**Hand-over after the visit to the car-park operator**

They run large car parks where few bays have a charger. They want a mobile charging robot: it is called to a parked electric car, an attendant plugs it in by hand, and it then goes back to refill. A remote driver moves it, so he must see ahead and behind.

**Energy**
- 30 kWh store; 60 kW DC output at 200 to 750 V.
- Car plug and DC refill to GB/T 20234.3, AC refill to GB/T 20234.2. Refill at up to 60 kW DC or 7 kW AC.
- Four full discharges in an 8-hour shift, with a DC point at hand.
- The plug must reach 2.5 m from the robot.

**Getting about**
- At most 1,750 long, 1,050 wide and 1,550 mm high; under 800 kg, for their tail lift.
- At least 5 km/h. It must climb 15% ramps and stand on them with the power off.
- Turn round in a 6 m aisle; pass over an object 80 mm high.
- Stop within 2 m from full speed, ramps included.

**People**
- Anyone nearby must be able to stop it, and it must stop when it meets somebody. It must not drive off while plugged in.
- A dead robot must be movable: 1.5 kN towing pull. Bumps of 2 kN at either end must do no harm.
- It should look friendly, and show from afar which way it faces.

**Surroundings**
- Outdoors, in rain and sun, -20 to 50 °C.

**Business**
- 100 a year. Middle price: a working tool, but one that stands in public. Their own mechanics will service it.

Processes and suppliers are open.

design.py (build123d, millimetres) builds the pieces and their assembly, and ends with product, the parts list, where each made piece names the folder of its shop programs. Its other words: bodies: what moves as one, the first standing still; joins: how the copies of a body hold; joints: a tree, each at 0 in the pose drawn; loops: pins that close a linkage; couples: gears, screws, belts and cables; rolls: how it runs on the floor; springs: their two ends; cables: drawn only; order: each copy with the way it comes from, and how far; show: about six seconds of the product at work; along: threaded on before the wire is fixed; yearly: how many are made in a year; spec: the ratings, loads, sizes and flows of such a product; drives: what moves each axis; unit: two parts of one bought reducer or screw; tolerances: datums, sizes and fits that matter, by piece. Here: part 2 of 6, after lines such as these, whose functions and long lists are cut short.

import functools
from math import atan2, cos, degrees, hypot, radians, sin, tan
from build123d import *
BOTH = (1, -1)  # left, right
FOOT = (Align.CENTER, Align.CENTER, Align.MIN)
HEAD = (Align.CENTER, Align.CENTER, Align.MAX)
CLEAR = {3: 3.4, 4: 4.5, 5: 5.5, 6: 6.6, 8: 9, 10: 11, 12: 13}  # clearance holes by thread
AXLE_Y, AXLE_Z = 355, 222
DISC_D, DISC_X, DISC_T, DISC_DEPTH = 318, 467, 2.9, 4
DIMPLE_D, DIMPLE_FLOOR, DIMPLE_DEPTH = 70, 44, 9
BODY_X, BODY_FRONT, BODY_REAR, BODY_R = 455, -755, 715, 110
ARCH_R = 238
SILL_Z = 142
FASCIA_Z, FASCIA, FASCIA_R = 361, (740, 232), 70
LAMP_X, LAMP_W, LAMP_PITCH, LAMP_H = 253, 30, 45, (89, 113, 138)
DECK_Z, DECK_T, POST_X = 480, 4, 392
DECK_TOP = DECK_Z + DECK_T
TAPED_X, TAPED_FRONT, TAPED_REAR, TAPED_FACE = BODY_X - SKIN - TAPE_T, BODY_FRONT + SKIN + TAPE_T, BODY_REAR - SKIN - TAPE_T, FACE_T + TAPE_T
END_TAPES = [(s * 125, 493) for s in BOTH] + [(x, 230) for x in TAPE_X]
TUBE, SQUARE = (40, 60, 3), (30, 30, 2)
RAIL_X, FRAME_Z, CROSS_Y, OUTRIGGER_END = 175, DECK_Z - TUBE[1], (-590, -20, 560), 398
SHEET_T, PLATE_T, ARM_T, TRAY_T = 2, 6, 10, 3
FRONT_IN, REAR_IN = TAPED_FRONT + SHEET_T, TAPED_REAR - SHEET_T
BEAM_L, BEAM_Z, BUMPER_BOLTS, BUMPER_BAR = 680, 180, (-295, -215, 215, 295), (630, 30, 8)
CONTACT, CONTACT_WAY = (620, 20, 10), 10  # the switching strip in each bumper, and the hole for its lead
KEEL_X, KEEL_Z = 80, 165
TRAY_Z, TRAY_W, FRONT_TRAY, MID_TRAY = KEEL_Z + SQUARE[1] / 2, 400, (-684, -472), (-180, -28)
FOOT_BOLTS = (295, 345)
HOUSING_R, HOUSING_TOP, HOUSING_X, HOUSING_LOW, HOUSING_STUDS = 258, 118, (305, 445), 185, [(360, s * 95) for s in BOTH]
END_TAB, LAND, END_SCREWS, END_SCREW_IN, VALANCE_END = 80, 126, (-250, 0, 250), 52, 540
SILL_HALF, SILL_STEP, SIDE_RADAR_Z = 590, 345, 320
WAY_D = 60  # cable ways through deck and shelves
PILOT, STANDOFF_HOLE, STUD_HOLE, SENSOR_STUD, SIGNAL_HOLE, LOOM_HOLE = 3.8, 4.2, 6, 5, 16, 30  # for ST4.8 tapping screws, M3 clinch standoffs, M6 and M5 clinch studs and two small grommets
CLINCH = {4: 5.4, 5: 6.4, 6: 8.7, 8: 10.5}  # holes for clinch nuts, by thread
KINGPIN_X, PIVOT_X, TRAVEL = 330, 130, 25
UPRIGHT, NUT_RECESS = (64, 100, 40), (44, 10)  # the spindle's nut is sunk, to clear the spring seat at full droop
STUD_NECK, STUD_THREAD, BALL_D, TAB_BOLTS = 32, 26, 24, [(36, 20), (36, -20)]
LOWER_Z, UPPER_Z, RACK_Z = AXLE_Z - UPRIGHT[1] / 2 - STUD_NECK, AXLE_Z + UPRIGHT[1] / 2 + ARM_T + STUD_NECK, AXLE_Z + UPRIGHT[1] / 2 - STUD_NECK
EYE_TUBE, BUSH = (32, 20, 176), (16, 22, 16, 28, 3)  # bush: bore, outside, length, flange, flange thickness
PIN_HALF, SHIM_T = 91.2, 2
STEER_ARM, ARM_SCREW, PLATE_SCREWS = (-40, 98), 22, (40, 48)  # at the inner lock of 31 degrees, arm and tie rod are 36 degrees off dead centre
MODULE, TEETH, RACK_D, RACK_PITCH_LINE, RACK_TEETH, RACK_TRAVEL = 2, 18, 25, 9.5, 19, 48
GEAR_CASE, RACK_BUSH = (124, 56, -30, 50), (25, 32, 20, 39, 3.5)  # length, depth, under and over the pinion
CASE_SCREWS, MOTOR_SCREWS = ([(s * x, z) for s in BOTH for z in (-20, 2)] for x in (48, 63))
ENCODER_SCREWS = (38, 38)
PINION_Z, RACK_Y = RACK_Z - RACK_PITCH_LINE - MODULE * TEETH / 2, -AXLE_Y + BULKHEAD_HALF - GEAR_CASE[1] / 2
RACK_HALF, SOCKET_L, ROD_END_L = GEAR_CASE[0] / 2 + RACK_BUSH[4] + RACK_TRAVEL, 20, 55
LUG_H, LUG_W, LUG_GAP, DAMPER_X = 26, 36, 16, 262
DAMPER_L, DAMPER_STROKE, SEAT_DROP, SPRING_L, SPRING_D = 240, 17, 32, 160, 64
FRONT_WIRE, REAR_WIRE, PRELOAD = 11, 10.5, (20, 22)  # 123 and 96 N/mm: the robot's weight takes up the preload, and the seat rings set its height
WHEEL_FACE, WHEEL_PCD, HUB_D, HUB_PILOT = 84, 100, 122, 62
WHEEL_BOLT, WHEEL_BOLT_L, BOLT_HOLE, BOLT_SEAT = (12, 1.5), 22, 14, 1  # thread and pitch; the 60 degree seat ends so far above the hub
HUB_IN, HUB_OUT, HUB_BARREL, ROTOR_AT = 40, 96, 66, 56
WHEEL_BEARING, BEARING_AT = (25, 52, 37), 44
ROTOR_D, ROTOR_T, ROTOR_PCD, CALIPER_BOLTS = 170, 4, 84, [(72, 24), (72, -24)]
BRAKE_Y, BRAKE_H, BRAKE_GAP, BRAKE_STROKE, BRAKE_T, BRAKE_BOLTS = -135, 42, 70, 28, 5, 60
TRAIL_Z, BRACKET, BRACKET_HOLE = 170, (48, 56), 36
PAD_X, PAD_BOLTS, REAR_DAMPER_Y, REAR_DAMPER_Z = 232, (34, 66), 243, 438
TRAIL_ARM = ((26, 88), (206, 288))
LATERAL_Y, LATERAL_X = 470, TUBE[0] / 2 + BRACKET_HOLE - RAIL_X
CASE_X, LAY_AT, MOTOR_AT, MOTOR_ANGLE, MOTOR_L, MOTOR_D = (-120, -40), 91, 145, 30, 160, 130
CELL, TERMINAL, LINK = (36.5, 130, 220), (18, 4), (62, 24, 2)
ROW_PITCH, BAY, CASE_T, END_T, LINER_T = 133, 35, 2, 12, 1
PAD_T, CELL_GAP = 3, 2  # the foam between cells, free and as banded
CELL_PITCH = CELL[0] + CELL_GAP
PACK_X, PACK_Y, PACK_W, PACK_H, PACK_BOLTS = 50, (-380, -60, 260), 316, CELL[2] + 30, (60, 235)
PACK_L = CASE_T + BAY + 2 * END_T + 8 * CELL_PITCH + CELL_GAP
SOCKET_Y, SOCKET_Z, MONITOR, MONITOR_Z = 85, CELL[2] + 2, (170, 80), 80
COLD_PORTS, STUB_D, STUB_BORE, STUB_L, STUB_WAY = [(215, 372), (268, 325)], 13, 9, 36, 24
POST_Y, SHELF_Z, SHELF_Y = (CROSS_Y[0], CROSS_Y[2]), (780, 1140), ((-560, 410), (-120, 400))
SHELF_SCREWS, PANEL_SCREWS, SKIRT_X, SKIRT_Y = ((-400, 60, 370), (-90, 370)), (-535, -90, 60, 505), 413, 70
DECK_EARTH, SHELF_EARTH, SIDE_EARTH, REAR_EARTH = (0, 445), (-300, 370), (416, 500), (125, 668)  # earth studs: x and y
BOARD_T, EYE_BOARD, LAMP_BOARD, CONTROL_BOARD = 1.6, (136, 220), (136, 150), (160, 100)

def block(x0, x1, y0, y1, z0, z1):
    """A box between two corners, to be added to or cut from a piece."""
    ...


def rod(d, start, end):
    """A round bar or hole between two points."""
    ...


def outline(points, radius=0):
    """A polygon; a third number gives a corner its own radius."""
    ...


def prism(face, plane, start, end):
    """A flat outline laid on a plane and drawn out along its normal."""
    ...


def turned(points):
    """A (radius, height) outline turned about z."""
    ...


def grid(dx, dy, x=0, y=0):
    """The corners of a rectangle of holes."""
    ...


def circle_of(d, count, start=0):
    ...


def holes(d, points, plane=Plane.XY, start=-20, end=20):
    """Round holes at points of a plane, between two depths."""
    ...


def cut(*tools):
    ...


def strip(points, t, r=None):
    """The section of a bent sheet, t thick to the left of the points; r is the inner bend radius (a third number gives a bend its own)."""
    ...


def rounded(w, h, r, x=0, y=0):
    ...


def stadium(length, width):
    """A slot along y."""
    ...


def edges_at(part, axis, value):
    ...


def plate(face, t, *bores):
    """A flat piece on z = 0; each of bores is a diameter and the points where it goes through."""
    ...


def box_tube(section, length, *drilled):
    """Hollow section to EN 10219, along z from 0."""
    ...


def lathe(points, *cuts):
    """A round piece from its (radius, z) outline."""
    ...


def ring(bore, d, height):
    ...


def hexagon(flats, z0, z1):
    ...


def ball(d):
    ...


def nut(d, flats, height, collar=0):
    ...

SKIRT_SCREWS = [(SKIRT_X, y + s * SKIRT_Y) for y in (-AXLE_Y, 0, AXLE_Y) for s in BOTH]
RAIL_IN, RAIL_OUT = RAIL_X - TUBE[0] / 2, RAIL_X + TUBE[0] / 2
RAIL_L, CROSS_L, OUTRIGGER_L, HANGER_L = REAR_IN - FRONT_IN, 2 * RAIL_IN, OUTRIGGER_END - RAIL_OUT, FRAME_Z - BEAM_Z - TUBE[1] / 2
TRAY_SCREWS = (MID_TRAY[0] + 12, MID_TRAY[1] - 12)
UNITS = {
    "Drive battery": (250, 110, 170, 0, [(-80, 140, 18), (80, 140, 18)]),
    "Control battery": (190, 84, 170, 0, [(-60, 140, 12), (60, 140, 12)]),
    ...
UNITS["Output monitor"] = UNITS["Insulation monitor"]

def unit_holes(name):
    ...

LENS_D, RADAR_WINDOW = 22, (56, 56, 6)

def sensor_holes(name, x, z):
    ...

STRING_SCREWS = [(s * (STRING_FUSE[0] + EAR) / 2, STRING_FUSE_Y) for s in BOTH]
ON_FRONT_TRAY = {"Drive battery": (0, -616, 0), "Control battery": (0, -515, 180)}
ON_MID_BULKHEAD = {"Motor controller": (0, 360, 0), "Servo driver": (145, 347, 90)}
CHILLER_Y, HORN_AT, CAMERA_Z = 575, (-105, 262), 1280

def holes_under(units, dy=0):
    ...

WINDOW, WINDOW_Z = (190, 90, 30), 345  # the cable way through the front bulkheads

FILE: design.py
def make_edge_trim():
    edge = lambda grow: rounded(WINDOW[0] + 2 * grow, WINDOW[1] + 2 * grow, WINDOW[2] + grow)
    with BuildPart() as trim:
        add([prism(edge(5), Plane.XY, -1.5, 0), prism(edge(0), Plane.XY, 0, PLATE_T), prism(edge(5), Plane.XY, PLATE_T, PLATE_T + 1.5)])
        cut(prism(edge(-2), Plane.XY, -2, PLATE_T + 2))
    return trim.part


def make_front_bulkhead():
    edge, low = PIVOT_X + 22, LOWER_Z - 22
    with BuildPart() as bulkhead:
        with BuildSketch():
            add(outline([(-edge, low, 20), (edge, low, 20), (edge, UPPER_Z + 20, 40), (RAIL_OUT - 6, FRAME_Z - 20, 10), (RAIL_OUT - 6, FRAME_Z), (6 - RAIL_OUT, FRAME_Z), (6 - RAIL_OUT, FRAME_Z - 20, 10), (-edge, UPPER_Z + 20, 40)]))
            with Locations(*[(s * KEEL_X, KEEL_Z) for s in BOTH]):
                RectangleRounded(SQUARE[0] + 0.4, SQUARE[1] + 0.4, 4, mode=Mode.SUBTRACT)
            with Locations((0, WINDOW_Z)):
                RectangleRounded(*WINDOW, mode=Mode.SUBTRACT)
        extrude(amount=PLATE_T)
        cut(holes(CLEAR[10], [(s * PIVOT_X, z) for s in BOTH for z in (LOWER_Z, UPPER_Z)]), holes(37, [(0, PINION_Z)]), holes(CLEAR[6], [(x, PINION_Z + z) for x, z in CASE_SCREWS]))
        cut(holes(6, [(x, PINION_Z + z) for x, z in MOTOR_SCREWS]))
    return bulkhead.part


BULKHEAD_WAYS = [(s * 70, 245) for s in BOTH]


def make_mid_bulkhead():
    low, edge = KEEL_Z - 22, RAIL_OUT - 6
    face = outline([(-110, low, 12), (110, low, 12), (edge, 280, 30), (edge, FRAME_Z), (-edge, FRAME_Z), (-edge, 280, 30)])
    return plate(face, PLATE_T, (5, holes_under(ON_MID_BULKHEAD)), (WAY_D, BULKHEAD_WAYS))


def make_ball_bracket():
    w, length = BRACKET
    return plate(outline([(0, -w / 2), (length, -w / 2, 16), (length, w / 2, 16), (0, w / 2)]), ARM_T, (12.2, [(BRACKET_HOLE, 0)]))


def make_damper_lug():
    return plate(outline([(-LUG_W / 2, -LUG_H), (LUG_W / 2, -LUG_H), (14, 14, 13), (-14, 14, 13)]), PLATE_T, (10.5, [(0, 0)]))


def make_tow_eye():
    """Short, to clear the ground when the rear axle bottoms; it takes a shackle with an 8 mm pin."""
    return plate(outline([(-14, 0), (14, 0), (14, 23, 10), (-14, 23, 10)]), ARM_T, (CLEAR[8], [(0, 14)]))


def make_chiller_pad():
    """Welded across under a rear outrigger."""
    return plate(rounded(24, UNITS["Chiller"][1], 4), ARM_T, (5, [(0, y) for _, y in unit_holes("Chiller")[:2]]))


def tray(span, nuts, screws=()):
    half = TRAY_W / 2
    with BuildPart() as pan:
        add(prism(strip([(-half, 30), (-half, 0), (half, 0), (half, 30)], TRAY_T), Plane.XZ, -span[0], -span[1]))
        cut(holes(CLEAR[5], [(s * KEEL_X, y) for s in BOTH for y in screws]), holes(CLINCH[5], nuts))
    return pan.part


def make_front_tray():
    return tray(FRONT_TRAY, holes_under(ON_FRONT_TRAY))


BRAKE_FEET = grid(36, 44, y=BRAKE_Y)


def make_mid_tray():
    return tray(MID_TRAY, BRAKE_FEET, TRAY_SCREWS)


def pack_bolts():
    return [(s * (PACK_X + x), y + side * (PACK_W / 2 - 10)) for s in BOTH for y in PACK_Y for x in PACK_BOLTS for side in BOTH]


END_ROWS = (FRONT_IN + END_SCREW_IN, REAR_IN - END_SCREW_IN)
DECK_WAYS, AISLE_WAY = [(s * 110, -648) for s in BOTH], (-20, 400)
DRAINS, DRAIN_D = [(s * x, y) for s in BOTH for x, y in ((90, 612), (300, 625), (250, -655))], 14
WHEEL_STUDS = [(s * x, y + dy) for y in (-AXLE_Y, AXLE_Y) for s in BOTH for x, dy in HOUSING_STUDS]


def make_deck():
    face = rounded(2 * (BODY_X - 8), RAIL_L - 8, 100, y=(FRONT_IN + REAR_IN) / 2)
    return plate(face, DECK_T, (CLEAR[10], [(s * x, y) for s in BOTH for x in FOOT_BOLTS for y in POST_Y]), (CLINCH[8], pack_bolts()), (STUD_HOLE, [DECK_EARTH, *WHEEL_STUDS]), (CLEAR[6], [(s * x, y) for s in BOTH for x, y in SKIRT_SCREWS]),
                 (CLEAR[6], [(x, y) for x in END_SCREWS for y in END_ROWS]), (WAY_D, DECK_WAYS), (LOOM_HOLE, [AISLE_WAY]), (DRAIN_D, DRAINS), (CLINCH[5], STRING_SCREWS),
                 (STUB_WAY, [(s * x, y) for s in BOTH for x, y in COLD_PORTS]))


def make_wheel_housing():
    """Its top lies against the deck, and is cut back for the sill's flange."""
    knee, notch = DECK_Z - HOUSING_R + HOUSING_TOP, HOUSING_TOP + 28
    section = strip([(HOUSING_R, HOUSING_LOW), (HOUSING_R, knee), (HOUSING_TOP, DECK_Z), (-HOUSING_TOP, DECK_Z), (-HOUSING_R, knee), (-HOUSING_R, HOUSING_LOW)], SHEET_T)
    with BuildPart() as housing:
        add(prism(section, Plane.YZ, *HOUSING_X))
        cut(prism(outline([(0, DECK_Z - notch), (notch, DECK_Z), (-notch, DECK_Z)]), Plane.YZ, OUTRIGGER_END, BODY_X), holes(CLEAR[6], HOUSING_STUDS, Plane.XY.offset(DECK_Z)))
    return housing.part


def arches():
    """Wider than the skin's: the tyre's tread passes here on a bump."""
    return holes(2 * (ARCH_R + 6), [(s * AXLE_Y, AXLE_Z) for s in BOTH], Plane.YZ, -BODY_X, BODY_X)


def make_sill():
    """Carries a flank panel, and comes off with it."""
    with BuildPart() as sill:
        add(prism(strip([(TAPED_X - 24, SILL_Z), (TAPED_X, SILL_Z), (TAPED_X, DECK_Z), (SKIRT_X - 13, DECK_Z)], SHEET_T), Plane.XZ, -SILL_HALF, SILL_HALF))
        cut(arches(), holes(CLEAR[6], SKIRT_SCREWS, Plane.XY.offset(DECK_Z)))
        cut(prism(rounded(*RADAR_WINDOW, y=SIDE_RADAR_Z), Plane.YZ, TAPED_X - 3, BODY_X), holes(SENSOR_STUD, sensor_holes("Radar", 0, SIDE_RADAR_Z), Plane.YZ, TAPED_X - 3, BODY_X))
        cut([block(0, BODY_X, s * y, s * SILL_HALF, 0, z) for s in BOTH for y, z in ((118, SILL_Z + 12), (AXLE_Y, SILL_STEP))])
    return sill.part


def valance(end, *openings):
    """The dark steel band that carries nose or tail, and comes off with it; end: the y of its face."""
    way = 1 if end < 0 else -1
    wrap = strip([(-TAPED_X, -way * VALANCE_END), (-TAPED_X, end), (TAPED_X, end), (TAPED_X, -way * VALANCE_END)][::way], SHEET_T, BODY_R - SHEET_T)
    tab = strip([(end + way * (END_SCREW_IN + 14), DECK_TOP + SHEET_T), (end, DECK_TOP + SHEET_T), (end, DECK_Z - 20)][::way], SHEET_T)
    with BuildPart() as band:
        add(prism(wrap, Plane.XY, SILL_Z, DECK_Z - 4))
        add([prism(tab, Plane.YZ, x - END_TAB / 2, x + END_TAB / 2) for x in END_SCREWS])
        add([block(x - LAND / 2, x + LAND / 2, end, end + way * SHEET_T, DECK_Z - 20, z + 13) for x, z in END_TAPES[:2]])
        cut(arches(), block(-BODY_X, BODY_X, -SILL_HALF - 2, SILL_HALF + 2, SILL_STEP - 2, DECK_Z), holes(CLEAR[6], [(x, END_ROWS[way < 0]) for x in END_SCREWS], Plane.XY.offset(DECK_TOP)))
        cut(prism(rounded(*RADAR_WINDOW, y=FASCIA_Z), Plane.XZ.offset(-end), -3, 3))
        for d, points in ((CLEAR[8], [(x, BEAM_Z) for x in BUMPER_BOLTS]), (CONTACT_WAY, [(0, BEAM_Z)]), (SENSOR_STUD, sensor_holes("Radar", 0, FASCIA_Z)), *openings):
            cut(holes(d, points, Plane.XZ.offset(-end), -3, 3))
    return band.part


LAMP_HOLES = [(-57, 62), (-57, -62), (22.5, 68), (22.5, -68)]
LAMP_WAY, FASCIA_SCREWS, FASCIA_BOSS = 125, grid(280, 130), 15


def make_front_valance():
    return valance(TAPED_FRONT, (STANDOFF_HOLE, [(s * (LAMP_X + x), FASCIA_Z + z) for s in BOTH for x, z in LAMP_HOLES]), (SIGNAL_HOLE, [(s * LAMP_WAY, FASCIA_Z) for s in BOTH]),
                   (SENSOR_STUD, sensor_holes("Horn", *HORN_AT)), (CLEAR[6], [(x, FASCIA_Z + z) for x, z in FASCIA_SCREWS]))  # wide for M5: the fascia grows in the sun


def make_rear_valance():
    return valance(TAPED_REAR)


def make_fascia_boss():
    """Its base, on z = 0, is bonded behind the window."""
    return lathe([(0, 0), (10, 0), (10, 1.2), (4.5, 1.2), (4.5, FASCIA_BOSS), (2.5, FASCIA_BOSS), (2.5, FASCIA_BOSS - 11), (0, FASCIA_BOSS - 11)])


# ---------------------------------------------------------------- wishbones, knuckles and hubs

ARM_L = KINGPIN_X - PIVOT_X
NOSE_GAP = 24  # from a ball's centre to the plate that carries it


def wishbone(window, at):
    """The ball's centre is the origin; x runs inward to the pivot."""
    root, half = ARM_L - EYE_TUBE[0] / 2, EYE_TUBE[2] / 2 - 20
    face = outline([(NOSE_GAP, -33, 8), (120, -half, 60), (root, -half), (root, half), (120, half, 60), (NOSE_GAP, 33, 8)])
    return plate(face, ARM_T, (CLEAR[8], TAB_BOLTS), (window, [(at, 0)]))


def make_lower_wishbone():
    return wishbone(56, 138)


def make_upper_wishbone():
    return wishbone(88, 123)


def make_wishbone_eye():
    """Reamed through after welding."""
    (d, _, length), seat = EYE_TUBE, BUSH[1] / 2
    end = [(seat, length / 2 - 0.5), (seat + 0.5, length / 2), (d / 2, length / 2)]
    return lathe(end + [(r, -z) for r, z in end[::-1]])


PIN_D, PIN_THREAD = BUSH[0] - 0.05, 23


def make_pivot_pin():
    end = [(0, PIN_HALF - PIN_THREAD), (5, PIN_HALF - PIN_THREAD), (5, PIN_HALF), (PIN_D / 2 - 0.5, PIN_HALF), (PIN_D / 2, PIN_HALF - 0.5)]
    return lathe(end + [(r, -z) for r, z in end[::-1]])


def make_pivot_shim():
    """Slid in after the wishbone, and chosen to fill the gap to the bulkhead; the bush's flange thrusts on it."""
    return ring(10.5, BUSH[3], SHIM_T)


def make_ball_stud():
    with BuildPart() as stud:
        Sphere(BALL_D / 2)
        Cylinder(6.5, STUD_NECK, align=FOOT)
        add(hexagon(19, STUD_NECK - 8, STUD_NECK))
        add(rod(12, (0, 0, STUD_NECK), (0, 0, STUD_NECK + STUD_THREAD)))
    return stud.part


def make_ball_joint_housing():
    under = -ARM_T / 2
    with BuildPart() as housing:
        add(turned([(0, -16), (16, -16), (20, -13), (20, 4), (17, 7), (0, 7)]))
        add(prism(outline([(0, -18), (26, -32, 10), (48, -32, 8), (48, 32, 8), (26, 32, 10), (0, 18)]), Plane.XY, under - 8, under))
        cut(ball(BALL_D + 0.06), holes(CLEAR[8], TAB_BOLTS))
    return housing.part


def make_rod_end_housing():
    with BuildPart() as housing:
        add(turned([(0, -16), (13, -16), (17, -12), (17, 4), (14, 7), (0, 7)]))
        add(rod(13, (0, 0, 0), (20, 0, 0)))
        add(rod(19, (18, 0, 0), (ROD_END_L, 0, 0)))
        cut(ball(BALL_D + 0.06), rod(12, (ROD_END_L - 30, 0, 0), (ROD_END_L, 0, 0)))
    return housing.part


TIE_L = hypot(KINGPIN_X + STEER_ARM[0] - RACK_HALF - SOCKET_L, STEER_ARM[1] - AXLE_Y - RACK_Y)


def make_tie_rod_socket():
    return lathe([(0, -SOCKET_L - 16), (6, -SOCKET_L - 16), (6, -SOCKET_L), (16, -SOCKET_L), (16, 2), (13, 6), (0, 6)], ball(22.06))


def make_tie_rod():
    with BuildPart() as link:
        Sphere(11)
        add(turned([(0, 0), (5, 0), (5, 22), (6, 28), (6, TIE_L - ROD_END_L + 22), (0, TIE_L - ROD_END_L + 22)]))
    return link.part


STUD_DEPTH, ARM_THREAD, PLATE_THREAD, LEAD_IN = STUD_THREAD + 3, 14, 17, 0.5
NUT_FLOOR = NUT_RECESS[1] - UPRIGHT[2] / 2


def bored(d, length):
    """A seat along z from 0, with a lead-in at both ends."""
    return turned([(0, 0), (d / 2 + LEAD_IN, 0), (d / 2, LEAD_IN), (d / 2, length - LEAD_IN), (d / 2 + LEAD_IN, length), (0, length)])


def make_upright():
    """z runs outward along the wheel's axis, y up."""
    w, h, t = UPRIGHT
    with BuildPart() as knuckle:
        Box(w, h, t)
        cut(rod(NUT_RECESS[0], (0, 0, -t / 2), (0, 0, NUT_FLOOR)), Pos(0, 0, NUT_FLOOR) * bored(WHEEL_BEARING[0], t / 2 - NUT_FLOOR))
        cut([rod(12, (0, s * h / 2, 0), (0, s * (h / 2 - STUD_DEPTH), 0)) for s in BOTH])
        cut([rod(8, (s * ARM_SCREW, h / 2, 0), (s * ARM_SCREW, h / 2 - ARM_THREAD, 0)) for s in BOTH])
        cut(holes(8, grid(*PLATE_SCREWS), start=t / 2 - PLATE_THREAD, end=t / 2))
    return knuckle.part


def make_steering_arm():
    u, v = STEER_ARM
    face = outline([(-18, -34, 8), (18, -34, 8), (18, 36, 30), (u + 5, v + 24, 14), (u - 23, v + 6, 14), (-18, 18, 30)])
    return plate(face, ARM_T, (12.2, [(0, 0), STEER_ARM]), (CLEAR[8], [(0, s * ARM_SCREW) for s in BOTH]))


def caliper_ear():
    return outline([(-30, -35, 8), (83, -35, 11), (83, 35, 11), (-30, 35, 8)])


def make_caliper_plate():
    return plate(caliper_ear(), PLATE_T, (35, [(0, 0)]), (CLEAR[8], grid(*PLATE_SCREWS)), (CLEAR[8], CALIPER_BOLTS))


NUT_AT, NUT_ROOM = BEARING_AT + WHEEL_BEARING[2], 28
SPINDLE_OUT = [(9, NUT_AT + NUT_ROOM), (10, NUT_AT + NUT_ROOM - 1), (10, NUT_AT - 4), (12, NUT_AT - 4), (12.5, NUT_AT - 4.5), (12.5, BEARING_AT), (16.5, BEARING_AT)]
SPINDLE_IN = [(9, NUT_FLOOR - NUT_ROOM), (10, NUT_FLOOR - NUT_ROOM + 1), (10, NUT_FLOOR + 2), (11.98, NUT_FLOOR + 2), (12.48, NUT_FLOOR + 2.5), (12.48, UPRIGHT[2] / 2), (16.5, UPRIGHT[2] / 2)]


def make_spindle():
    return lathe([(0, SPINDLE_OUT[0][1]), *SPINDLE_OUT, *SPINDLE_IN[::-1], (0, SPINDLE_IN[0][1])])


HUB_OUTSIDE = [(HUB_PILOT / 2 - 1, HUB_OUT), (HUB_PILOT / 2, HUB_OUT - 1), (HUB_PILOT / 2, WHEEL_FACE), (HUB_D / 2, WHEEL_FACE)]
HUB_BACK = [(HUB_BARREL / 2 - 1, HUB_IN), (HUB_BARREL / 2, HUB_IN + 1), (HUB_BARREL / 2, ROTOR_AT + ROTOR_T), (HUB_D / 2, ROTOR_AT + ROTOR_T)]
HUB_SEAT = (WHEEL_BEARING[1] - 0.04) / 2  # P7: the outer ring turns under the load
FRONT_HUB_BORE = [(HUB_SEAT + 0.5, HUB_OUT), (HUB_SEAT, HUB_OUT - 0.5), (HUB_SEAT, BEARING_AT), (23, BEARING_AT), (23, HUB_IN)]
DRIVE_HUB_BORE = [(HUB_SEAT + 0.5, HUB_OUT), (HUB_SEAT, HUB_OUT - 0.5), (HUB_SEAT, NUT_AT), (12.5, NUT_AT), (12.5, HUB_IN + 0.5), (13, HUB_IN)]
CLIP_GROOVE, ROTOR_THREAD = (55, 2.15), 14  # DIN 472 52 x 2


def hub(bore, *cuts):
    return lathe([*bore[::-1], *HUB_OUTSIDE, *HUB_BACK[::-1]], holes(WHEEL_BOLT[0], circle_of(WHEEL_PCD, 4), start=ROTOR_AT, end=HUB_OUT),
                 holes(6, circle_of(ROTOR_PCD, 4, 45), start=ROTOR_AT, end=ROTOR_AT + ROTOR_T + ROTOR_THREAD), *cuts)


def make_front_hub():
    return hub(FRONT_HUB_BORE, rod(CLIP_GROOVE[0], (0, 0, NUT_AT), (0, 0, NUT_AT + CLIP_GROOVE[1])))


DRIVE_KEY, KEYWAY_TOP = (8, 7, 36), 15.8


def make_drive_hub():
    return hub(DRIVE_HUB_BORE, block(0, KEYWAY_TOP, -DRIVE_KEY[0] / 2, DRIVE_KEY[0] / 2, HUB_IN, NUT_AT))


def make_circlip():
    return lathe([(23, 0), (CLIP_GROOVE[0] / 2, 0), (CLIP_GROOVE[0] / 2, 2), (23, 2)], block(0, 30, -4, 4, 0, 2))


CAP_TOP = DISC_X - KINGPIN_X - DIMPLE_DEPTH - DISC_T
CAP_SPIGOT = [(HUB_SEAT - 0.5, HUB_OUT - 9), (HUB_SEAT + 0.04, HUB_OUT - 8), (HUB_SEAT + 0.04, HUB_OUT), (29, HUB_OUT)]
CAP_CONE = [(18, CAP_TOP), (18, CAP_TOP - 6), (29, HUB_OUT + 11)]
CAP_HOLLOW = [(21, HUB_OUT - 9), (21, NUT_AT + NUT_ROOM + 2), (10, NUT_AT + NUT_ROOM + 2), (10, CAP_TOP - 12)]


def make_hub_cap():
    return lathe([*CAP_SPIGOT, *CAP_CONE[::-1], (3, CAP_TOP), (3, CAP_TOP - 12), *CAP_HOLLOW[::-1]])


def make_brake_disc():
    return plate(Face(Wire.make_circle(ROTOR_D / 2)), ROTOR_T, (HUB_BARREL + 0.3, [(0, 0)]), (CLEAR[6], circle_of(ROTOR_PCD, 4, 45)), (7, circle_of(146, 12)))


CALIPER_AT, PAD_GAP = UPRIGHT[2] / 2 + PLATE_T, 0.8


def make_caliper():
    inner, outer = ROTOR_AT - PAD_GAP, ROTOR_AT + ROTOR_T + PAD_GAP
    section = outline([(63, CALIPER_AT), (103, CALIPER_AT, 6), (103, 79, 8), (63, 79), (63, outer), (ROTOR_D / 2 + 2, outer), (ROTOR_D / 2 + 2, inner), (63, inner)])
    with BuildPart() as caliper:
        add(Solid.revolve(Rot(0, 0, -27) * (Plane.XZ * section), 54, Axis.Z))
        add(rod(12, (92, 0, CALIPER_AT), (92, 0, CALIPER_AT - 10)))  # hose union, M10 x 1
        cut(holes(8, CALIPER_BOLTS, start=CALIPER_AT, end=CALIPER_AT + 17))
    return caliper.part


# ---------------------------------------------------------------- spring dampers

EYE_BALL, PISTON_AT = 19, 100
BUFFER_L, BUFFER_CRUSH = 34, 6  # at full bump the tube has pressed the buffer in so far


def damper_eye():
    return rod(28, (0, -6, 0), (0, 6, 0))


def make_damper_tube():
    top = DAMPER_L - SEAT_DROP - BUFFER_L + BUFFER_CRUSH - DAMPER_STROKE
    with BuildPart() as tube:
        add(damper_eye())
        add(turned([(0, 10), (6, 10), (6, 19), (16, 22), (16, 28), (18, 28), (18, 70), (16, 70), (16, top), (0, top)]))
        cut(ball(EYE_BALL + 0.06), rod(26, (0, 0, 30), (0, 0, PISTON_AT + 10 + DAMPER_STROKE)), rod(12.06, (0, 0, PISTON_AT), (0, 0, top)))
    return tube.part


def make_damper_rod():
    """The upper eye is the origin."""
    seat, piston = -SEAT_DROP, PISTON_AT - DAMPER_L
    with BuildPart() as plunger:
        add(damper_eye())
        add(turned([(0, -10), (6, -10), (6, seat + 8), (SPRING_D / 2, seat + 4), (SPRING_D / 2, seat), (6, seat), (6, piston + 10), (12.97, piston + 10), (12.97, piston), (0, piston)]))
        cut(ball(EYE_BALL + 0.06))
    return plunger.part


def make_damper_buffer():
    return lathe([(6, 0), (13, 0), (17, BUFFER_L), (6, BUFFER_L)])


def make_damper_ball():
    with BuildPart() as sphere:
        Sphere(EYE_BALL / 2)
        Cylinder(6.5, LUG_GAP)
        Box(EYE_BALL, EYE_BALL, LUG_GAP, mode=Mode.INTERSECT)
        Hole(5.03)
    return sphere.part


def make_spring_seat():
    return lathe([(18, -9), (SPRING_D / 2, -9), (SPRING_D / 2, 0), (20.5, 0), (20.5, 5), (18, 5)], holes(6, circle_of(SPRING_D, 6), end=0))


def make_front_spring():
    return ring(SPRING_D - 2 * FRONT_WIRE, SPRING_D, SPRING_L)


def make_rear_spring():
    return ring(SPRING_D - 2 * REAR_WIRE, SPRING_D, SPRING_L)


# ---------------------------------------------------------------- steering gear

CIRCULAR_PITCH, BACKLASH, PINION_W = MODULE * 3.14159265, 0.1, 24
CASE_BEARING = (20, 42, 12)
CASE_SEAT = CASE_BEARING[1] - 0.02  # N7
PINION_SHOULDER = GEAR_CASE[1] / 2 - CASE_BEARING[2] - 0.1
PINION_KEY, KEY_AT, PINION_SEAT = (6, 6, 40), 64, CASE_BEARING[0] + 0.012  # m5
PINION_FLAT, ENCODER_FLAT = 4, -32
WORM_BORE, KEY_DEPTH = 18, 3.5  # hollow shaft of a size 40 worm gearbox; keyway to DIN 6885
KEY_FLOOR = WORM_BORE / 2 - KEY_DEPTH
PINION_TAIL = [(WORM_BORE / 2 - 0.5, 90), (WORM_BORE / 2, 89.5), (WORM_BORE / 2, GEAR_CASE[1] / 2), (9.5, GEAR_CASE[1] / 2), (PINION_SEAT / 2, GEAR_CASE[1] / 2 - 0.5), (PINION_SEAT / 2, PINION_SHOULDER), (12.5, PINION_SHOULDER), (12.5, PINION_W / 2), (MODULE * (TEETH / 2 + 1), PINION_W / 2)]
PINION_NOSE = [(4.5, -46), (5, -45.5), (5, -GEAR_CASE[1] / 2)] + [(r, -z) for r, z in PINION_TAIL[3:]]


def tooth_gap():
    """Between two involute teeth, centred on x."""
    pitch, pressure = MODULE * TEETH / 2, radians(20)
    base, root, tip = pitch * cos(pressure), pitch - 1.25 * MODULE, pitch + MODULE + 0.3
    half = lambda r: (CIRCULAR_PITCH / 2 + BACKLASH) / (2 * pitch) - (tan(pressure) - pressure) + (roll := max((r / base) ** 2 - 1, 0) ** 0.5) - atan2(roll, 1)
    flanks = [[(r * cos(half(r)), s * r * sin(half(r))) for r in (base + (tip - base) * (k / 5) ** 1.5 for k in range(6))] for s in BOTH]
    feet = [(root * cos(half(base)), s * root * sin(half(base))) for s in BOTH]
    return Face(Wire([Edge.make_line(*feet), Edge.make_line(flanks[0][-1], flanks[1][-1]), *(Edge.make_line(foot, flank[0]) for foot, flank in zip(feet, flanks)), *(Edge.make_spline(flank) for flank in flanks)]))


def make_pinion():
    gap = prism(tooth_gap(), Plane.XY, -PINION_W / 2, PINION_W / 2)
    return lathe([(0, PINION_TAIL[0][1]), *PINION_TAIL, *PINION_NOSE[::-1], (0, PINION_NOSE[0][1])], [gap.rotate(Axis.Z, 360 * (k + 0.5) / TEETH) for k in range(TEETH)],
                 prism(stadium(PINION_KEY[2], PINION_KEY[0]), Plane((0, 0, KEY_AT), (0, 1, 0), (1, 0, 0)), KEY_FLOOR, WORM_BORE / 2 + 1), block(PINION_FLAT, 6, -6, 6, PINION_NOSE[0][1], ENCODER_FLAT))


RACK_BAR, RACK_THREAD, CASE_THREAD, ENCODER_THREAD, SPIGOT_L = RACK_D - 0.05, 20, 14, 8, 6


def make_rack():
    """Along z, its teeth toward +x."""
    half, slope = CIRCULAR_PITCH / 4 + BACKLASH / 2, tan(radians(20))
    root, tip = RACK_PITCH_LINE - 1.25 * MODULE, RACK_D / 2
    gap = outline([(root, half - 1.25 * MODULE * slope), (tip, half + (tip - RACK_PITCH_LINE) * slope), (tip, -half - (tip - RACK_PITCH_LINE) * slope), (root, 1.25 * MODULE * slope - half)])
    end, run = [(0, RACK_HALF - RACK_THREAD), (6, RACK_HALF - RACK_THREAD), (6, RACK_HALF), (RACK_BAR / 2 - 0.5, RACK_HALF), (RACK_BAR / 2, RACK_HALF - 0.5)], RACK_TEETH * CIRCULAR_PITCH / 2
    return lathe(end + [(r, -z) for r, z in end[::-1]], block(RACK_PITCH_LINE + MODULE, tip, -tip, tip, -run, run),
                 [prism(Pos(0, (k - (RACK_TEETH - 1) / 2) * CIRCULAR_PITCH) * gap, Plane.XZ, -tip, tip) for k in range(RACK_TEETH)])


def make_rack_housing():
    """The pinion's axis is z, with the bulkhead's face at z = 0; the rack runs along x above it."""
    (length, depth, low, high), rise = GEAR_CASE, RACK_Z - PINION_Z
    with BuildPart() as housing:
        add(block(SPIGOT_L - length / 2, length / 2 - SPIGOT_L, low, high, 0, depth))
        add(rod(RACK_BUSH[3], (-length / 2, rise, depth / 2), (length / 2, rise, depth / 2)))
        cut(bored(CASE_SEAT, depth), Pos(-length / 2, rise, depth / 2) * Rot(0, 90, 0) * bored(RACK_BUSH[1], length))
        cut(holes(6, CASE_SCREWS, start=0, end=CASE_THREAD), holes(4, grid(*ENCODER_SCREWS), start=depth - ENCODER_THREAD, end=depth))
    return housing.part


BELLOWS_L = RACK_HALF + SOCKET_L + 1 - GEAR_CASE[0] / 2 + SPIGOT_L

def make_rack_bellows():
    """One cuff is stretched over the housing's spigot, the other over the tie rod's socket."""
    cuff, folds, wall, collar, under = SPIGOT_L + RACK_BUSH[4], 6, 1.5, 4, 0.975
    pleats = [(25.5 if k % 2 else 17, cuff + (BELLOWS_L - 2 * cuff) * k / (2 * folds)) for k in range(1, 2 * folds)]
    big, small = under * RACK_BUSH[3] / 2, under * 16
    inside = [(big, 0), (big, cuff), *pleats, (small, BELLOWS_L - cuff), (small, BELLOWS_L)]
    return lathe(inside + [(r + (wall if (r, z) in pleats else collar), z) for r, z in inside[::-1]])


MOTOR_FLANGE_T = 8
WORM_CASE, WORM_HUB, WORM_WHEEL = (100, 121.5, 71), (30, 78), (68, 20)  # length, height and width; diameters and lengths
WORM_AT, WORM_Z = 40, 37.5  # the worm's axis, from the pinion's and from the flange's face
STEERING_GLAND = (174, WORM_AT + 47, WORM_Z)


def make_steering_motor():
    """A size 40 worm gearbox with its brushless motor; the flange lies on z = 0, over the heads of the rack housing's screws; y is up."""
    (length, height, width), (wheel, face) = WORM_CASE, WORM_WHEEL
    with BuildPart() as unit:
        extrude(rounded(144, 56, 8), MOTOR_FLANGE_T)
        add(prism(rounded(length, height, 14, y=(height - length) / 2), Plane.XY, WORM_Z - width / 2, WORM_Z + width / 2))
        add(rod(44, (0, WORM_AT, WORM_Z), (72, WORM_AT, WORM_Z)))
        add(rod(70, (70, WORM_AT, WORM_Z), (192, WORM_AT, WORM_Z)))
        add(rod(14, (STEERING_GLAND[0], WORM_AT, WORM_Z), STEERING_GLAND))
        cut(holes(CLEAR[6], MOTOR_SCREWS), holes(12, CASE_SCREWS, end=MOTOR_FLANGE_T))
        cut(rod(WORM_HUB[0] + 0.06, (0, 0, 0), (0, 0, WORM_HUB[1])), rod(wheel + 2, (0, 0, WORM_Z - face / 2 - 0.1), (0, 0, WORM_Z + face / 2 + 0.1)))
    return unit.part


def make_worm_wheel():
    (hub, length), (wheel, face) = WORM_HUB, WORM_WHEEL
    end = [(WORM_BORE / 2, length / 2), (hub / 2, length / 2), (hub / 2, face / 2), (wheel / 2, face / 2)]
    return lathe([(r, WORM_Z - z) for r, z in end] + [(r, WORM_Z + z) for r, z in end[::-1]],
                 block(0, KEY_FLOOR + PINION_KEY[1] + 0.3, -PINION_KEY[0] / 2, PINION_KEY[0] / 2, WORM_Z - length / 2, WORM_Z + length / 2))


def make_encoder_body():
    with BuildPart() as encoder:
        extrude(rounded(50, 50, 5), 4)
        Cylinder(18, 28, align=FOOT)
        add(rod(10, (0, 0, 16), (0, 28, 16)))
        cut(holes(CLEAR[4], grid(*ENCODER_SCREWS)), turned([(0, 0), (16.5, 0), (16.5, 1), (8.03, 1), (8.03, 8), (13, 8), (13, 14), (8.03, 14), (8.03, 22), (0, 22)]))
    return encoder.part


def make_encoder_rotor():
    with BuildPart() as rotor:
        add(turned([(5, 4.5), (8, 4.5), (8, 8.1), (12, 8.1), (12, 13.9), (8, 13.9), (8, 20), (5, 20)]))
        add(block(4.02, 6, -4, 4, 4.5, 20))
    return rotor.part


# ---------------------------------------------------------------- service brake

def make_brake_bracket():
    half = BRAKE_GAP / 2
    with BuildPart() as bracket:
        add(prism(strip([(-half, BRAKE_H + 28), (-half, 0), (half, 0), (half, BRAKE_H + 28)], BRAKE_T, 1.5 * BRAKE_T), Plane.XZ, -44, 44))
        cut(holes(24, [(0, BRAKE_H)], Plane.YZ, -half, half), holes(CLINCH[8], [(s * BRAKE_BOLTS / 2, BRAKE_H) for s in BOTH], Plane.YZ, -half, half), holes(CLEAR[5], [(x, y - BRAKE_Y) for x, y in BRAKE_FEET], end=BRAKE_T))
    return bracket.part


def flanged_barrel(d, length, *more):
    """Stands on z = 0 with a two-bolt flange; y is up."""
    with BuildPart() as barrel:
        extrude(rounded(BRAKE_BOLTS + 20, 44, 16), 8)
        Cylinder(d / 2, length, align=FOOT)
        add(list(more))
        cut(holes(CLEAR[8], [(s * BRAKE_BOLTS / 2, 0) for s in BOTH]), rod(12.06, (0, 0, 0), (0, 0, 30)), rod(19, (0, 0, 20), (0, 0, 40.2 + BRAKE_STROKE)))
    return barrel.part


def make_brake_actuator():
    return flanged_barrel(42, 140, block(-21, 21, 0, 70, 112, 140), rod(46, (0, 47, 35), (0, 47, 112)), rod(10, (0, 60, 126), (0, 82, 126)))


def make_actuator_rod():
    """Drawn in: it leaves the actuator's face toward -z."""
    top = 40 + BRAKE_STROKE
    return lathe([(0, -32), (4, -32), (4, -22), (6, -22), (6, top - 20), (9.47, top - 20), (9.47, top), (0, top)])


def make_master_cylinder():
    return flanged_barrel(32, 115, rod(14, (0, 0, 85), (0, 35, 85)), block(-22, 22, 30, 75, 40, 110), rod(30, (0, 70, 75), (0, 85, 75)), *(rod(12, (-24, 0, z), (24, 0, z)) for z in (80, 102)))


def make_master_piston():
    return lathe([(0, 35 - BRAKE_GAP), (4, 35 - BRAKE_GAP), (4, 22 - BRAKE_GAP), (6, 22 - BRAKE_GAP), (6, 20), (9.47, 20), (9.47, 40), (0, 40)])


# ---------------------------------------------------------------- rear axle and trailing frame

def make_nose_plate():
    """The ball's centre is the origin; x runs rearward."""
    return plate(outline([(NOSE_GAP, -33, 8), (60, -40), (125, -96, 12), (125, 96, 12), (60, 40), (NOSE_GAP, 33, 8)]), ARM_T, (CLEAR[8], TAB_BOLTS))


TRAIL_L = round(hypot(TRAIL_ARM[1][0] - TRAIL_ARM[0][0], TRAIL_ARM[1][1] - TRAIL_ARM[0][1]))
TRAIL_TUBE = (40, 30, 3)


def make_trailing_arm():
    return box_tube(TRAIL_TUBE, TRAIL_L)


def make_axle_seat():
    """The middle of the axle's pad is the origin; x runs outward."""
    front, back = REAR_DAMPER_Y - AXLE_Y - 24, LATERAL_Y - AXLE_Y + 20
    face = outline([(-108, front, 10), (56, front, 10), (56, -60, 20), (30, -30, 20), (30, 50, 20), (22, back, 18), (-22, back, 18), (-30, 50, 20), (-30, -30, 30)])
    return plate(face, ARM_T, (CLEAR[10], grid(*PAD_BOLTS)), (12.2, [(0, LATERAL_Y - AXLE_Y)]))


LATERAL_HALF = (PAD_X - LATERAL_X) / 2 - ROD_END_L + 22
LATERAL_END = [(5, LATERAL_HALF), (6, LATERAL_HALF - 1), (6, LATERAL_HALF - 40), (8, LATERAL_HALF - 42)]


def make_lateral_rod():
    return lathe([(0, LATERAL_HALF), *LATERAL_END, *[(r, -z) for r, z in LATERAL_END[::-1]], (0, -LATERAL_HALF)])


def shaft_at(distance):
    """y and z of a gear shaft, from the axle's centre."""
    return (-distance * cos(radians(MOTOR_ANGLE)), distance * sin(radians(MOTOR_ANGLE)))


def gear_case(inset):
    a, b, lean = 85 - inset, MOTOR_D / 2 - inset, degrees(atan2((MOTOR_AT ** 2 - (85 - MOTOR_D / 2) ** 2) ** 0.5, 85 - MOTOR_D / 2))
    touch = lambda r, centre, s: (centre[0] + r * cos(radians(180 - MOTOR_ANGLE + s * lean)), centre[1] + r * sin(radians(180 - MOTOR_ANGLE + s * lean)))
    p, q, r, s = touch(a, (0, 0), 1), touch(b, shaft_at(MOTOR_AT), 1), touch(b, shaft_at(MOTOR_AT), -1), touch(a, (0, 0), -1)
    return Face(Wire([Edge.make_line(p, q), Edge.make_three_point_arc(q, shaft_at(MOTOR_AT + b), r), Edge.make_line(r, s), Edge.make_three_point_arc(s, shaft_at(-a), p)]))


AXLE_END = KINGPIN_X + 34


def make_axle_housing():
    """The axle's centre is the origin."""
    (left, right), pad = CASE_X, TRAIL_Z + ARM_T / 2 - AXLE_Z
    with BuildPart() as housing:
        add(prism(gear_case(0), Plane.YZ, left, right))
        add(prism(gear_case(-4), Plane.YZ, (left + right) / 2 - 6, (left + right) / 2 + 6))  # the flange between the case halves
        add(rod(50, (-AXLE_END, 0, 0), (AXLE_END, 0, 0)))
        add(rod(76, (left - 22, 0, 0), (right + 22, 0, 0)))
        for s in BOTH:
            end = Plane((s * KINGPIN_X, 0, 0), (0, -1, 0), (s, 0, 0))
            add([rod(70, (s * (KINGPIN_X + 4), 0, 0), (s * AXLE_END, 0, 0)), prism(caliper_ear(), end, CALIPER_AT - PLATE_T, CALIPER_AT), block(s * (PAD_X - 27), s * (PAD_X + 27), -45, 45, pad, -18)])
            cut(holes(CLEAR[8], CALIPER_BOLTS, end, 0, 40), holes(10, grid(*PAD_BOLTS, x=s * PAD_X), Plane.XY, pad, pad + 22), prism(Face(Wire.make_circle(31)), end, 12, 28))
        cut(prism(gear_case(6), Plane.YZ, left + 6, right - 6), rod(34, (-AXLE_END, 0, 0), (AXLE_END, 0, 0)), rod(44.06, (left - 12, 0, 0), (right + 12, 0, 0)))
        cut(holes(17.06, [shaft_at(LAY_AT)], Plane.YZ, left + 2, right - 2), holes(18.06, [shaft_at(MOTOR_AT)], Plane.YZ, left + 2, right))
    return housing.part


DIFF_X = -70


def half_shaft(side):
    """Along z, outward, from the steering axis's offset; the collar is the whole of its 6206 bearing."""
    inner = side * DIFF_X + 6 - KINGPIN_X
    return lathe([(0, inner), (12.5, inner), (12.5, 12.1), (30.97, 12.1), (30.97, 27.9), (16.5, 27.9), (16.5, HUB_IN), (12.49, HUB_IN), (12.49, NUT_AT - 2), (10, NUT_AT - 2), (10, NUT_AT + NUT_ROOM), (0, NUT_AT + NUT_ROOM)],
                 prism(stadium(DRIVE_KEY[2], DRIVE_KEY[0]), Plane((0, 0, 60), (0, 1, 0), (1, 0, 0)), 8.5, 13))


def make_left_half_shaft():
    return half_shaft(1)


def make_right_half_shaft():
    return half_shaft(-1)


def make_differential():
    """Along z, which is the robot's x; the gears are drawn at their pitch circles."""
    left, right = CASE_X
    return lathe([(12.53, left - 11.9), (22, left - 11.9), (22, left + 12), (75.7, left + 12), (75.7, left + 32), (42, left + 32), (42, right - 10), (22, right - 10), (22, right + 11.9), (12.53, right + 11.9)])


def make_lay_shaft():
    left, right = CASE_X
    return lathe([(0, left + 2.1), (8.5, left + 2.1), (8.5, left + 11), (15.1, left + 11), (15.1, left + 40), (44.9, left + 40), (44.9, left + 58), (8.5, left + 58), (8.5, right - 2.1), (0, right - 2.1)])


def make_motor_rotor():
    left, right = CASE_X
    return lathe([(0, left + 2.1), (9, left + 2.1), (9, right + 25.1), (40, right + 25.1), (40, right + 134.9), (9, right + 134.9), (9, right + MOTOR_L + 8.1), (42, right + MOTOR_L + 8.1),
                  (42, right + MOTOR_L + 15.9), (9, right + MOTOR_L + 15.9), (9, right + MOTOR_L + 40), (0, right + MOTOR_L + 40)])


def make_motor_stator():
    """Finned, with its terminal block toward +y."""
    start, r = CASE_X[1], MOTOR_D / 2
    with BuildPart() as motor:
        add(turned([(9.03, start), (r, start), (r, start + 12), (r - 8, start + 12), (r - 8, start + MOTOR_L - 12), (r - 2, start + MOTOR_L - 12), (r - 2, start + MOTOR_L), (9.03, start + MOTOR_L),
                    (9.03, start + 135), (40.5, start + 135), (40.5, start + 25), (9.03, start + 25)]))
        with PolarLocations(r - 6, 24):
            add(block(-4, 4, -1.5, 1.5, start + 12, start + MOTOR_L - 12))
        add(block(-26, 26, r - 12, r + 20, start + 50, start + 120))
    return motor.part


RELEASE_BOSS = (-40, 62, CASE_X[1] + MOTOR_L + 36)


def make_parking_brake():
    start, (x, y, z) = CASE_X[1] + MOTOR_L, RELEASE_BOSS
    with BuildPart() as brake:
        add(turned([(9.5, start), (58, start), (58, start + 44), (54, start + 48), (0, start + 48), (0, start + 42), (9.5, start + 42), (9.5, start + 16), (43, start + 16), (43, start + 8), (9.5, start + 8)]))
        add([block(-14, 14, 50, y + 8, z - 8, z + 8), rod(10, (0, y, z), (x, y, z))])
    return brake.part


# ---------------------------------------------------------------- battery modules
# A module's origin lies under the middle of its terminal wall; x runs outward.

STACK_FROM = CASE_T + BAY
CELL_X = [STACK_FROM + END_T + CELL_GAP / 2 + (k + 0.5) * CELL_PITCH for k in range(8)]
END_X, CELL_Z = (STACK_FROM + END_T / 2, PACK_L - END_T / 2), CASE_T + LINER_T
POLE = (ROW_PITCH - CELL_PITCH) / 2  # from a cell's middle to its terminals
POLES, POLE_TOP, POLE_THREAD, LINK_HOLES = [(0, s * POLE) for s in BOTH], CELL[2] + TERMINAL[1], 9, [(s * CELL_PITCH / 2, 0) for s in BOTH]
STACK_HALF, PACK_HALF = ROW_PITCH - 0.5, ROW_PITCH + 2
PACK_HOLES = [(x, s * (PACK_W / 2 - 10)) for x in PACK_BOLTS for s in BOTH]
MONITOR_HOLES, MONITOR_PLUGS = grid(MONITOR[0] - 12, MONITOR[1] - 12), [(0, -30), (0, 30)]
SOCKET_D, SOCKET_DEPTH, BLADE, BAR_W, BAR_T = 25, 12, (22, 20, 10), 22, 3
BLADE_AT = SOCKET_DEPTH + 12
END_R, END_H, END_EAR, END_SCREW_Y, END_THREAD, BRACE_Z = 5, CELL[2] - 10, 22, 120, 14, CELL[2] - 20
END_SCREWS_AT, BRACES = [(x, s * END_SCREW_Y) for x in END_X for s in BOTH], [(s * END_SCREW_Y, BRACE_Z) for s in BOTH]
BAND, BAND_Z = (25, 1), (40, 150)
CELL_PAD, COVER_LINER, COVER_LIPS = (25, 35), 0.5, (11, 50)  # soft foam, squeezed to 24.5
COVER_BEVEL = 8  # each deep wall is folded by two bends of 45 degrees, so that the other clears the brake's ram
COVER_FLAT = PACK_HALF - COVER_BEVEL  # half the width of the cover's flat top


def make_cell():
    with BuildPart() as cell:
        extrude(rounded(CELL[0], CELL[1], 3), CELL[2])
        with Locations((0, POLE, CELL[2]), (0, -POLE, CELL[2])):
            Cylinder(TERMINAL[0] / 2, TERMINAL[1], align=FOOT)
        cut(holes(6, POLES, start=POLE_TOP - POLE_THREAD, end=POLE_TOP))
        with Locations((0, 0, CELL[2])):
            Cylinder(7, 1, align=HEAD, mode=Mode.SUBTRACT)  # vent
    return cell.part


def make_cell_link():
    """The slot takes up the scatter of the cells' thickness."""
    with BuildPart() as link:
        extrude(rounded(*LINK[:2], 4), LINK[2])
        cut(holes(CLEAR[6], LINK_HOLES[:1]), prism(Pos(*LINK_HOLES[1]) * Rot(0, 0, 90) * stadium(CLEAR[6] + 1.4, CLEAR[6]), Plane.XY, 0, LINK[2]))
    return link.part


def make_module_base():
    """Its bare floor lies on the cold plate, in heat paste."""
    with BuildPart() as base:
        add(prism(strip([(0, PACK_H - 2 * CASE_T - 0.5), (0, 0), (PACK_L, 0)], CASE_T), Plane.XZ, 1 - PACK_HALF, PACK_HALF - 1))
        add(prism(outline([(6, -PACK_W / 2, 5), (PACK_L, -PACK_W / 2, 5), (PACK_L, PACK_W / 2, 5), (6, PACK_W / 2, 5)]), Plane.XY, 0, CASE_T))
        cut(holes(CLEAR[8], PACK_HOLES, end=CASE_T), holes(CLEAR[6], END_SCREWS_AT, end=CASE_T))
        for d, points in ((SOCKET_D + 0.4, [(s * SOCKET_Y, SOCKET_Z) for s in BOTH]), (SIGNAL_HOLE, [(0, SOCKET_Z)]), (CLEAR[6], BRACES), (STANDOFF_HOLE, [(y, MONITOR_Z + z) for y, z in MONITOR_HOLES])):
            cut(holes(d, points, Plane.YZ, 0, CASE_T))
    return base.part


def make_module_cover():
    """Screwed to the end plates; for lifting, M6 eye bolts take the place of the four screws."""
    edge, wall, out = PACK_W / 2, PACK_HALF + CASE_T, CASE_T + 0.5
    half = [(edge, 2 * CASE_T), (wall, 2 * CASE_T), (wall, PACK_H - COVER_BEVEL), (wall - COVER_BEVEL, PACK_H)]
    with BuildPart() as cover:
        add(prism(strip(half + [(-y, z) for y, z in half[::-1]], CASE_T), Plane.YZ, 4, PACK_L - 2))
        add(prism(strip([(PACK_L + out + 2, PACK_H - COVER_LIPS[1]), (PACK_L + out + 2, PACK_H), (-out, PACK_H), (-out, PACK_H - COVER_LIPS[0])], CASE_T), Plane.XZ, -COVER_FLAT, COVER_FLAT))
        cut(holes(CLEAR[8], PACK_HOLES), holes(CLEAR[6], END_SCREWS_AT, Plane.XY.offset(PACK_H)))
    return cover.part


def make_end_plate():
    """Two bands hold a pair of them against the swelling of the cells; z = 0 on the face toward the cells, y is up from the base's underside."""
    half, ear, top = STACK_HALF, STACK_HALF - END_EAR, PACK_H - CASE_T
    side = [(half, CASE_T), (half, top - half + COVER_FLAT), (COVER_FLAT, top), (ear, top), (ear, END_H, 4)]
    with BuildPart() as end:
        extrude(outline(side + [(-x, *rest) for x, *rest in side[::-1]]), END_T)
        fillet(edges_at(end, 2, END_T).filter_by(lambda e: abs(e.center().X) > half - 0.1), END_R)
        cut(holes(6, BRACES), [rod(6, (s * END_SCREW_Y, y, END_T / 2), (s * END_SCREW_Y, y + way * END_THREAD, END_T / 2)) for s in BOTH for y, way in ((CASE_T, 1), (top, -1))])
    return end.part


def make_module_band():
    length = PACK_L - STACK_FROM
    with BuildPart() as band:
        for grow, mode in ((BAND[1], Mode.ADD), (0, Mode.SUBTRACT)):
            extrude(rounded(length + 2 * grow, 2 * (STACK_HALF + grow), END_R + grow, x=STACK_FROM + length / 2), BAND[0], mode=mode)
    return band.part


def make_module_brace():
    """Holds the terminal wall against the push of the plugs."""
    return ring(6.4, 12, BAY)


def make_cell_separator():
    """Insulates a pair of cells from the next, and gives as they swell."""
    return plate(rounded(2 * STACK_HALF - 2, CELL[2] - 2, 3), PAD_T)


def liner(t):
    return plate(rounded(END_X[1] - END_X[0] - END_T - 1, 2 * STACK_HALF - 2, 3, x=(END_X[0] + END_X[1]) / 2), t)


def make_floor_liner():
    return liner(LINER_T)


def make_cover_liner():
    """It reaches over the bay, between the end plates' ears."""
    ear, start, end = STACK_HALF - END_EAR - 1, END_X[0] + END_T / 2 + 1, END_X[1] - END_T / 2 - 1
    half = [(6, ear), (start, ear), (start, COVER_FLAT), (end, COVER_FLAT)]
    return plate(outline([(x, -y) for x, y in half] + half[::-1]), COVER_LINER)


def make_cell_pad():
    """Under the cover, one on each side of a row's vents, it holds the cells down on the floor liner."""
    return plate(rounded(len(CELL_X) * CELL_PITCH - 6, CELL_PAD[0], 0, x=(CELL_X[0] + CELL_X[-1]) / 2), CELL_PAD[1])


def make_terminal_bar():
    """Joins the first cell of a row to its socket's blade; turned over, it serves the other row."""
    half, pole = BAR_W / 2, CELL_PITCH / 2
    face = outline([(BLADE_AT - half, pole - half), (CELL_X[0] + half, pole - half), (CELL_X[0] + half, pole + half), (BLADE_AT + half, pole + half), (BLADE_AT + half, SOCKET_Y + half), (BLADE_AT - half, SOCKET_Y + half)], 4)
    return plate(face, BAR_T, (CLEAR[6], [(CELL_X[0], pole)]), (CLEAR[8], [(BLADE_AT, SOCKET_Y)]))


def board(size, bores, x=0):
    return plate(rounded(*size, 3, x=x), BOARD_T, (3.2, bores))


def make_monitor_board():
    return board(MONITOR, MONITOR_HOLES)


def make_power_socket():
    """The wall's outer face is z = 0; its blade is screwed to from +x."""
    length, width, t = BLADE
    with BuildPart() as socket:
        add(turned([(0, -SOCKET_DEPTH), (SOCKET_D / 2, -SOCKET_DEPTH), (SOCKET_D / 2, 0), (16, 0), (16, 4), (10, 4), (10, 12), (10.5, 13), (10.5, 14), (9, 18), (0, 18)]))
        add(block(-t / 2, t / 2, -width / 2, width / 2, -SOCKET_DEPTH - length, -SOCKET_DEPTH))
        cut(holes(8, [(0, -BLADE_AT)], Plane.YZ))
    return socket.part


def make_power_plug():
    """Its cable leaves toward +x."""
    with BuildPart() as plug:
        add(turned([(0, 4), (16, 4), (16, 37), (13, 40), (0, 40)]))
        add(rod(24, (0, 0, 26), (42, 0, 26)))
        cut(turned([(0, 4), (10.05, 4), (10.05, 11.9), (10.55, 12.9), (10.55, 18), (0, 18)]))
    return plug.part


def make_panel_nut(d, flats, height):
    return nut(d, flats, height)


# ---------------------------------------------------------------- cold plates

COLD_Y = (PACK_Y[0] - PACK_W / 2, PACK_Y[2] + PACK_W / 2)
COLD_BOLTS = [p for p in pack_bolts() if p[0] > 0]
CHANNEL_BEND = 18
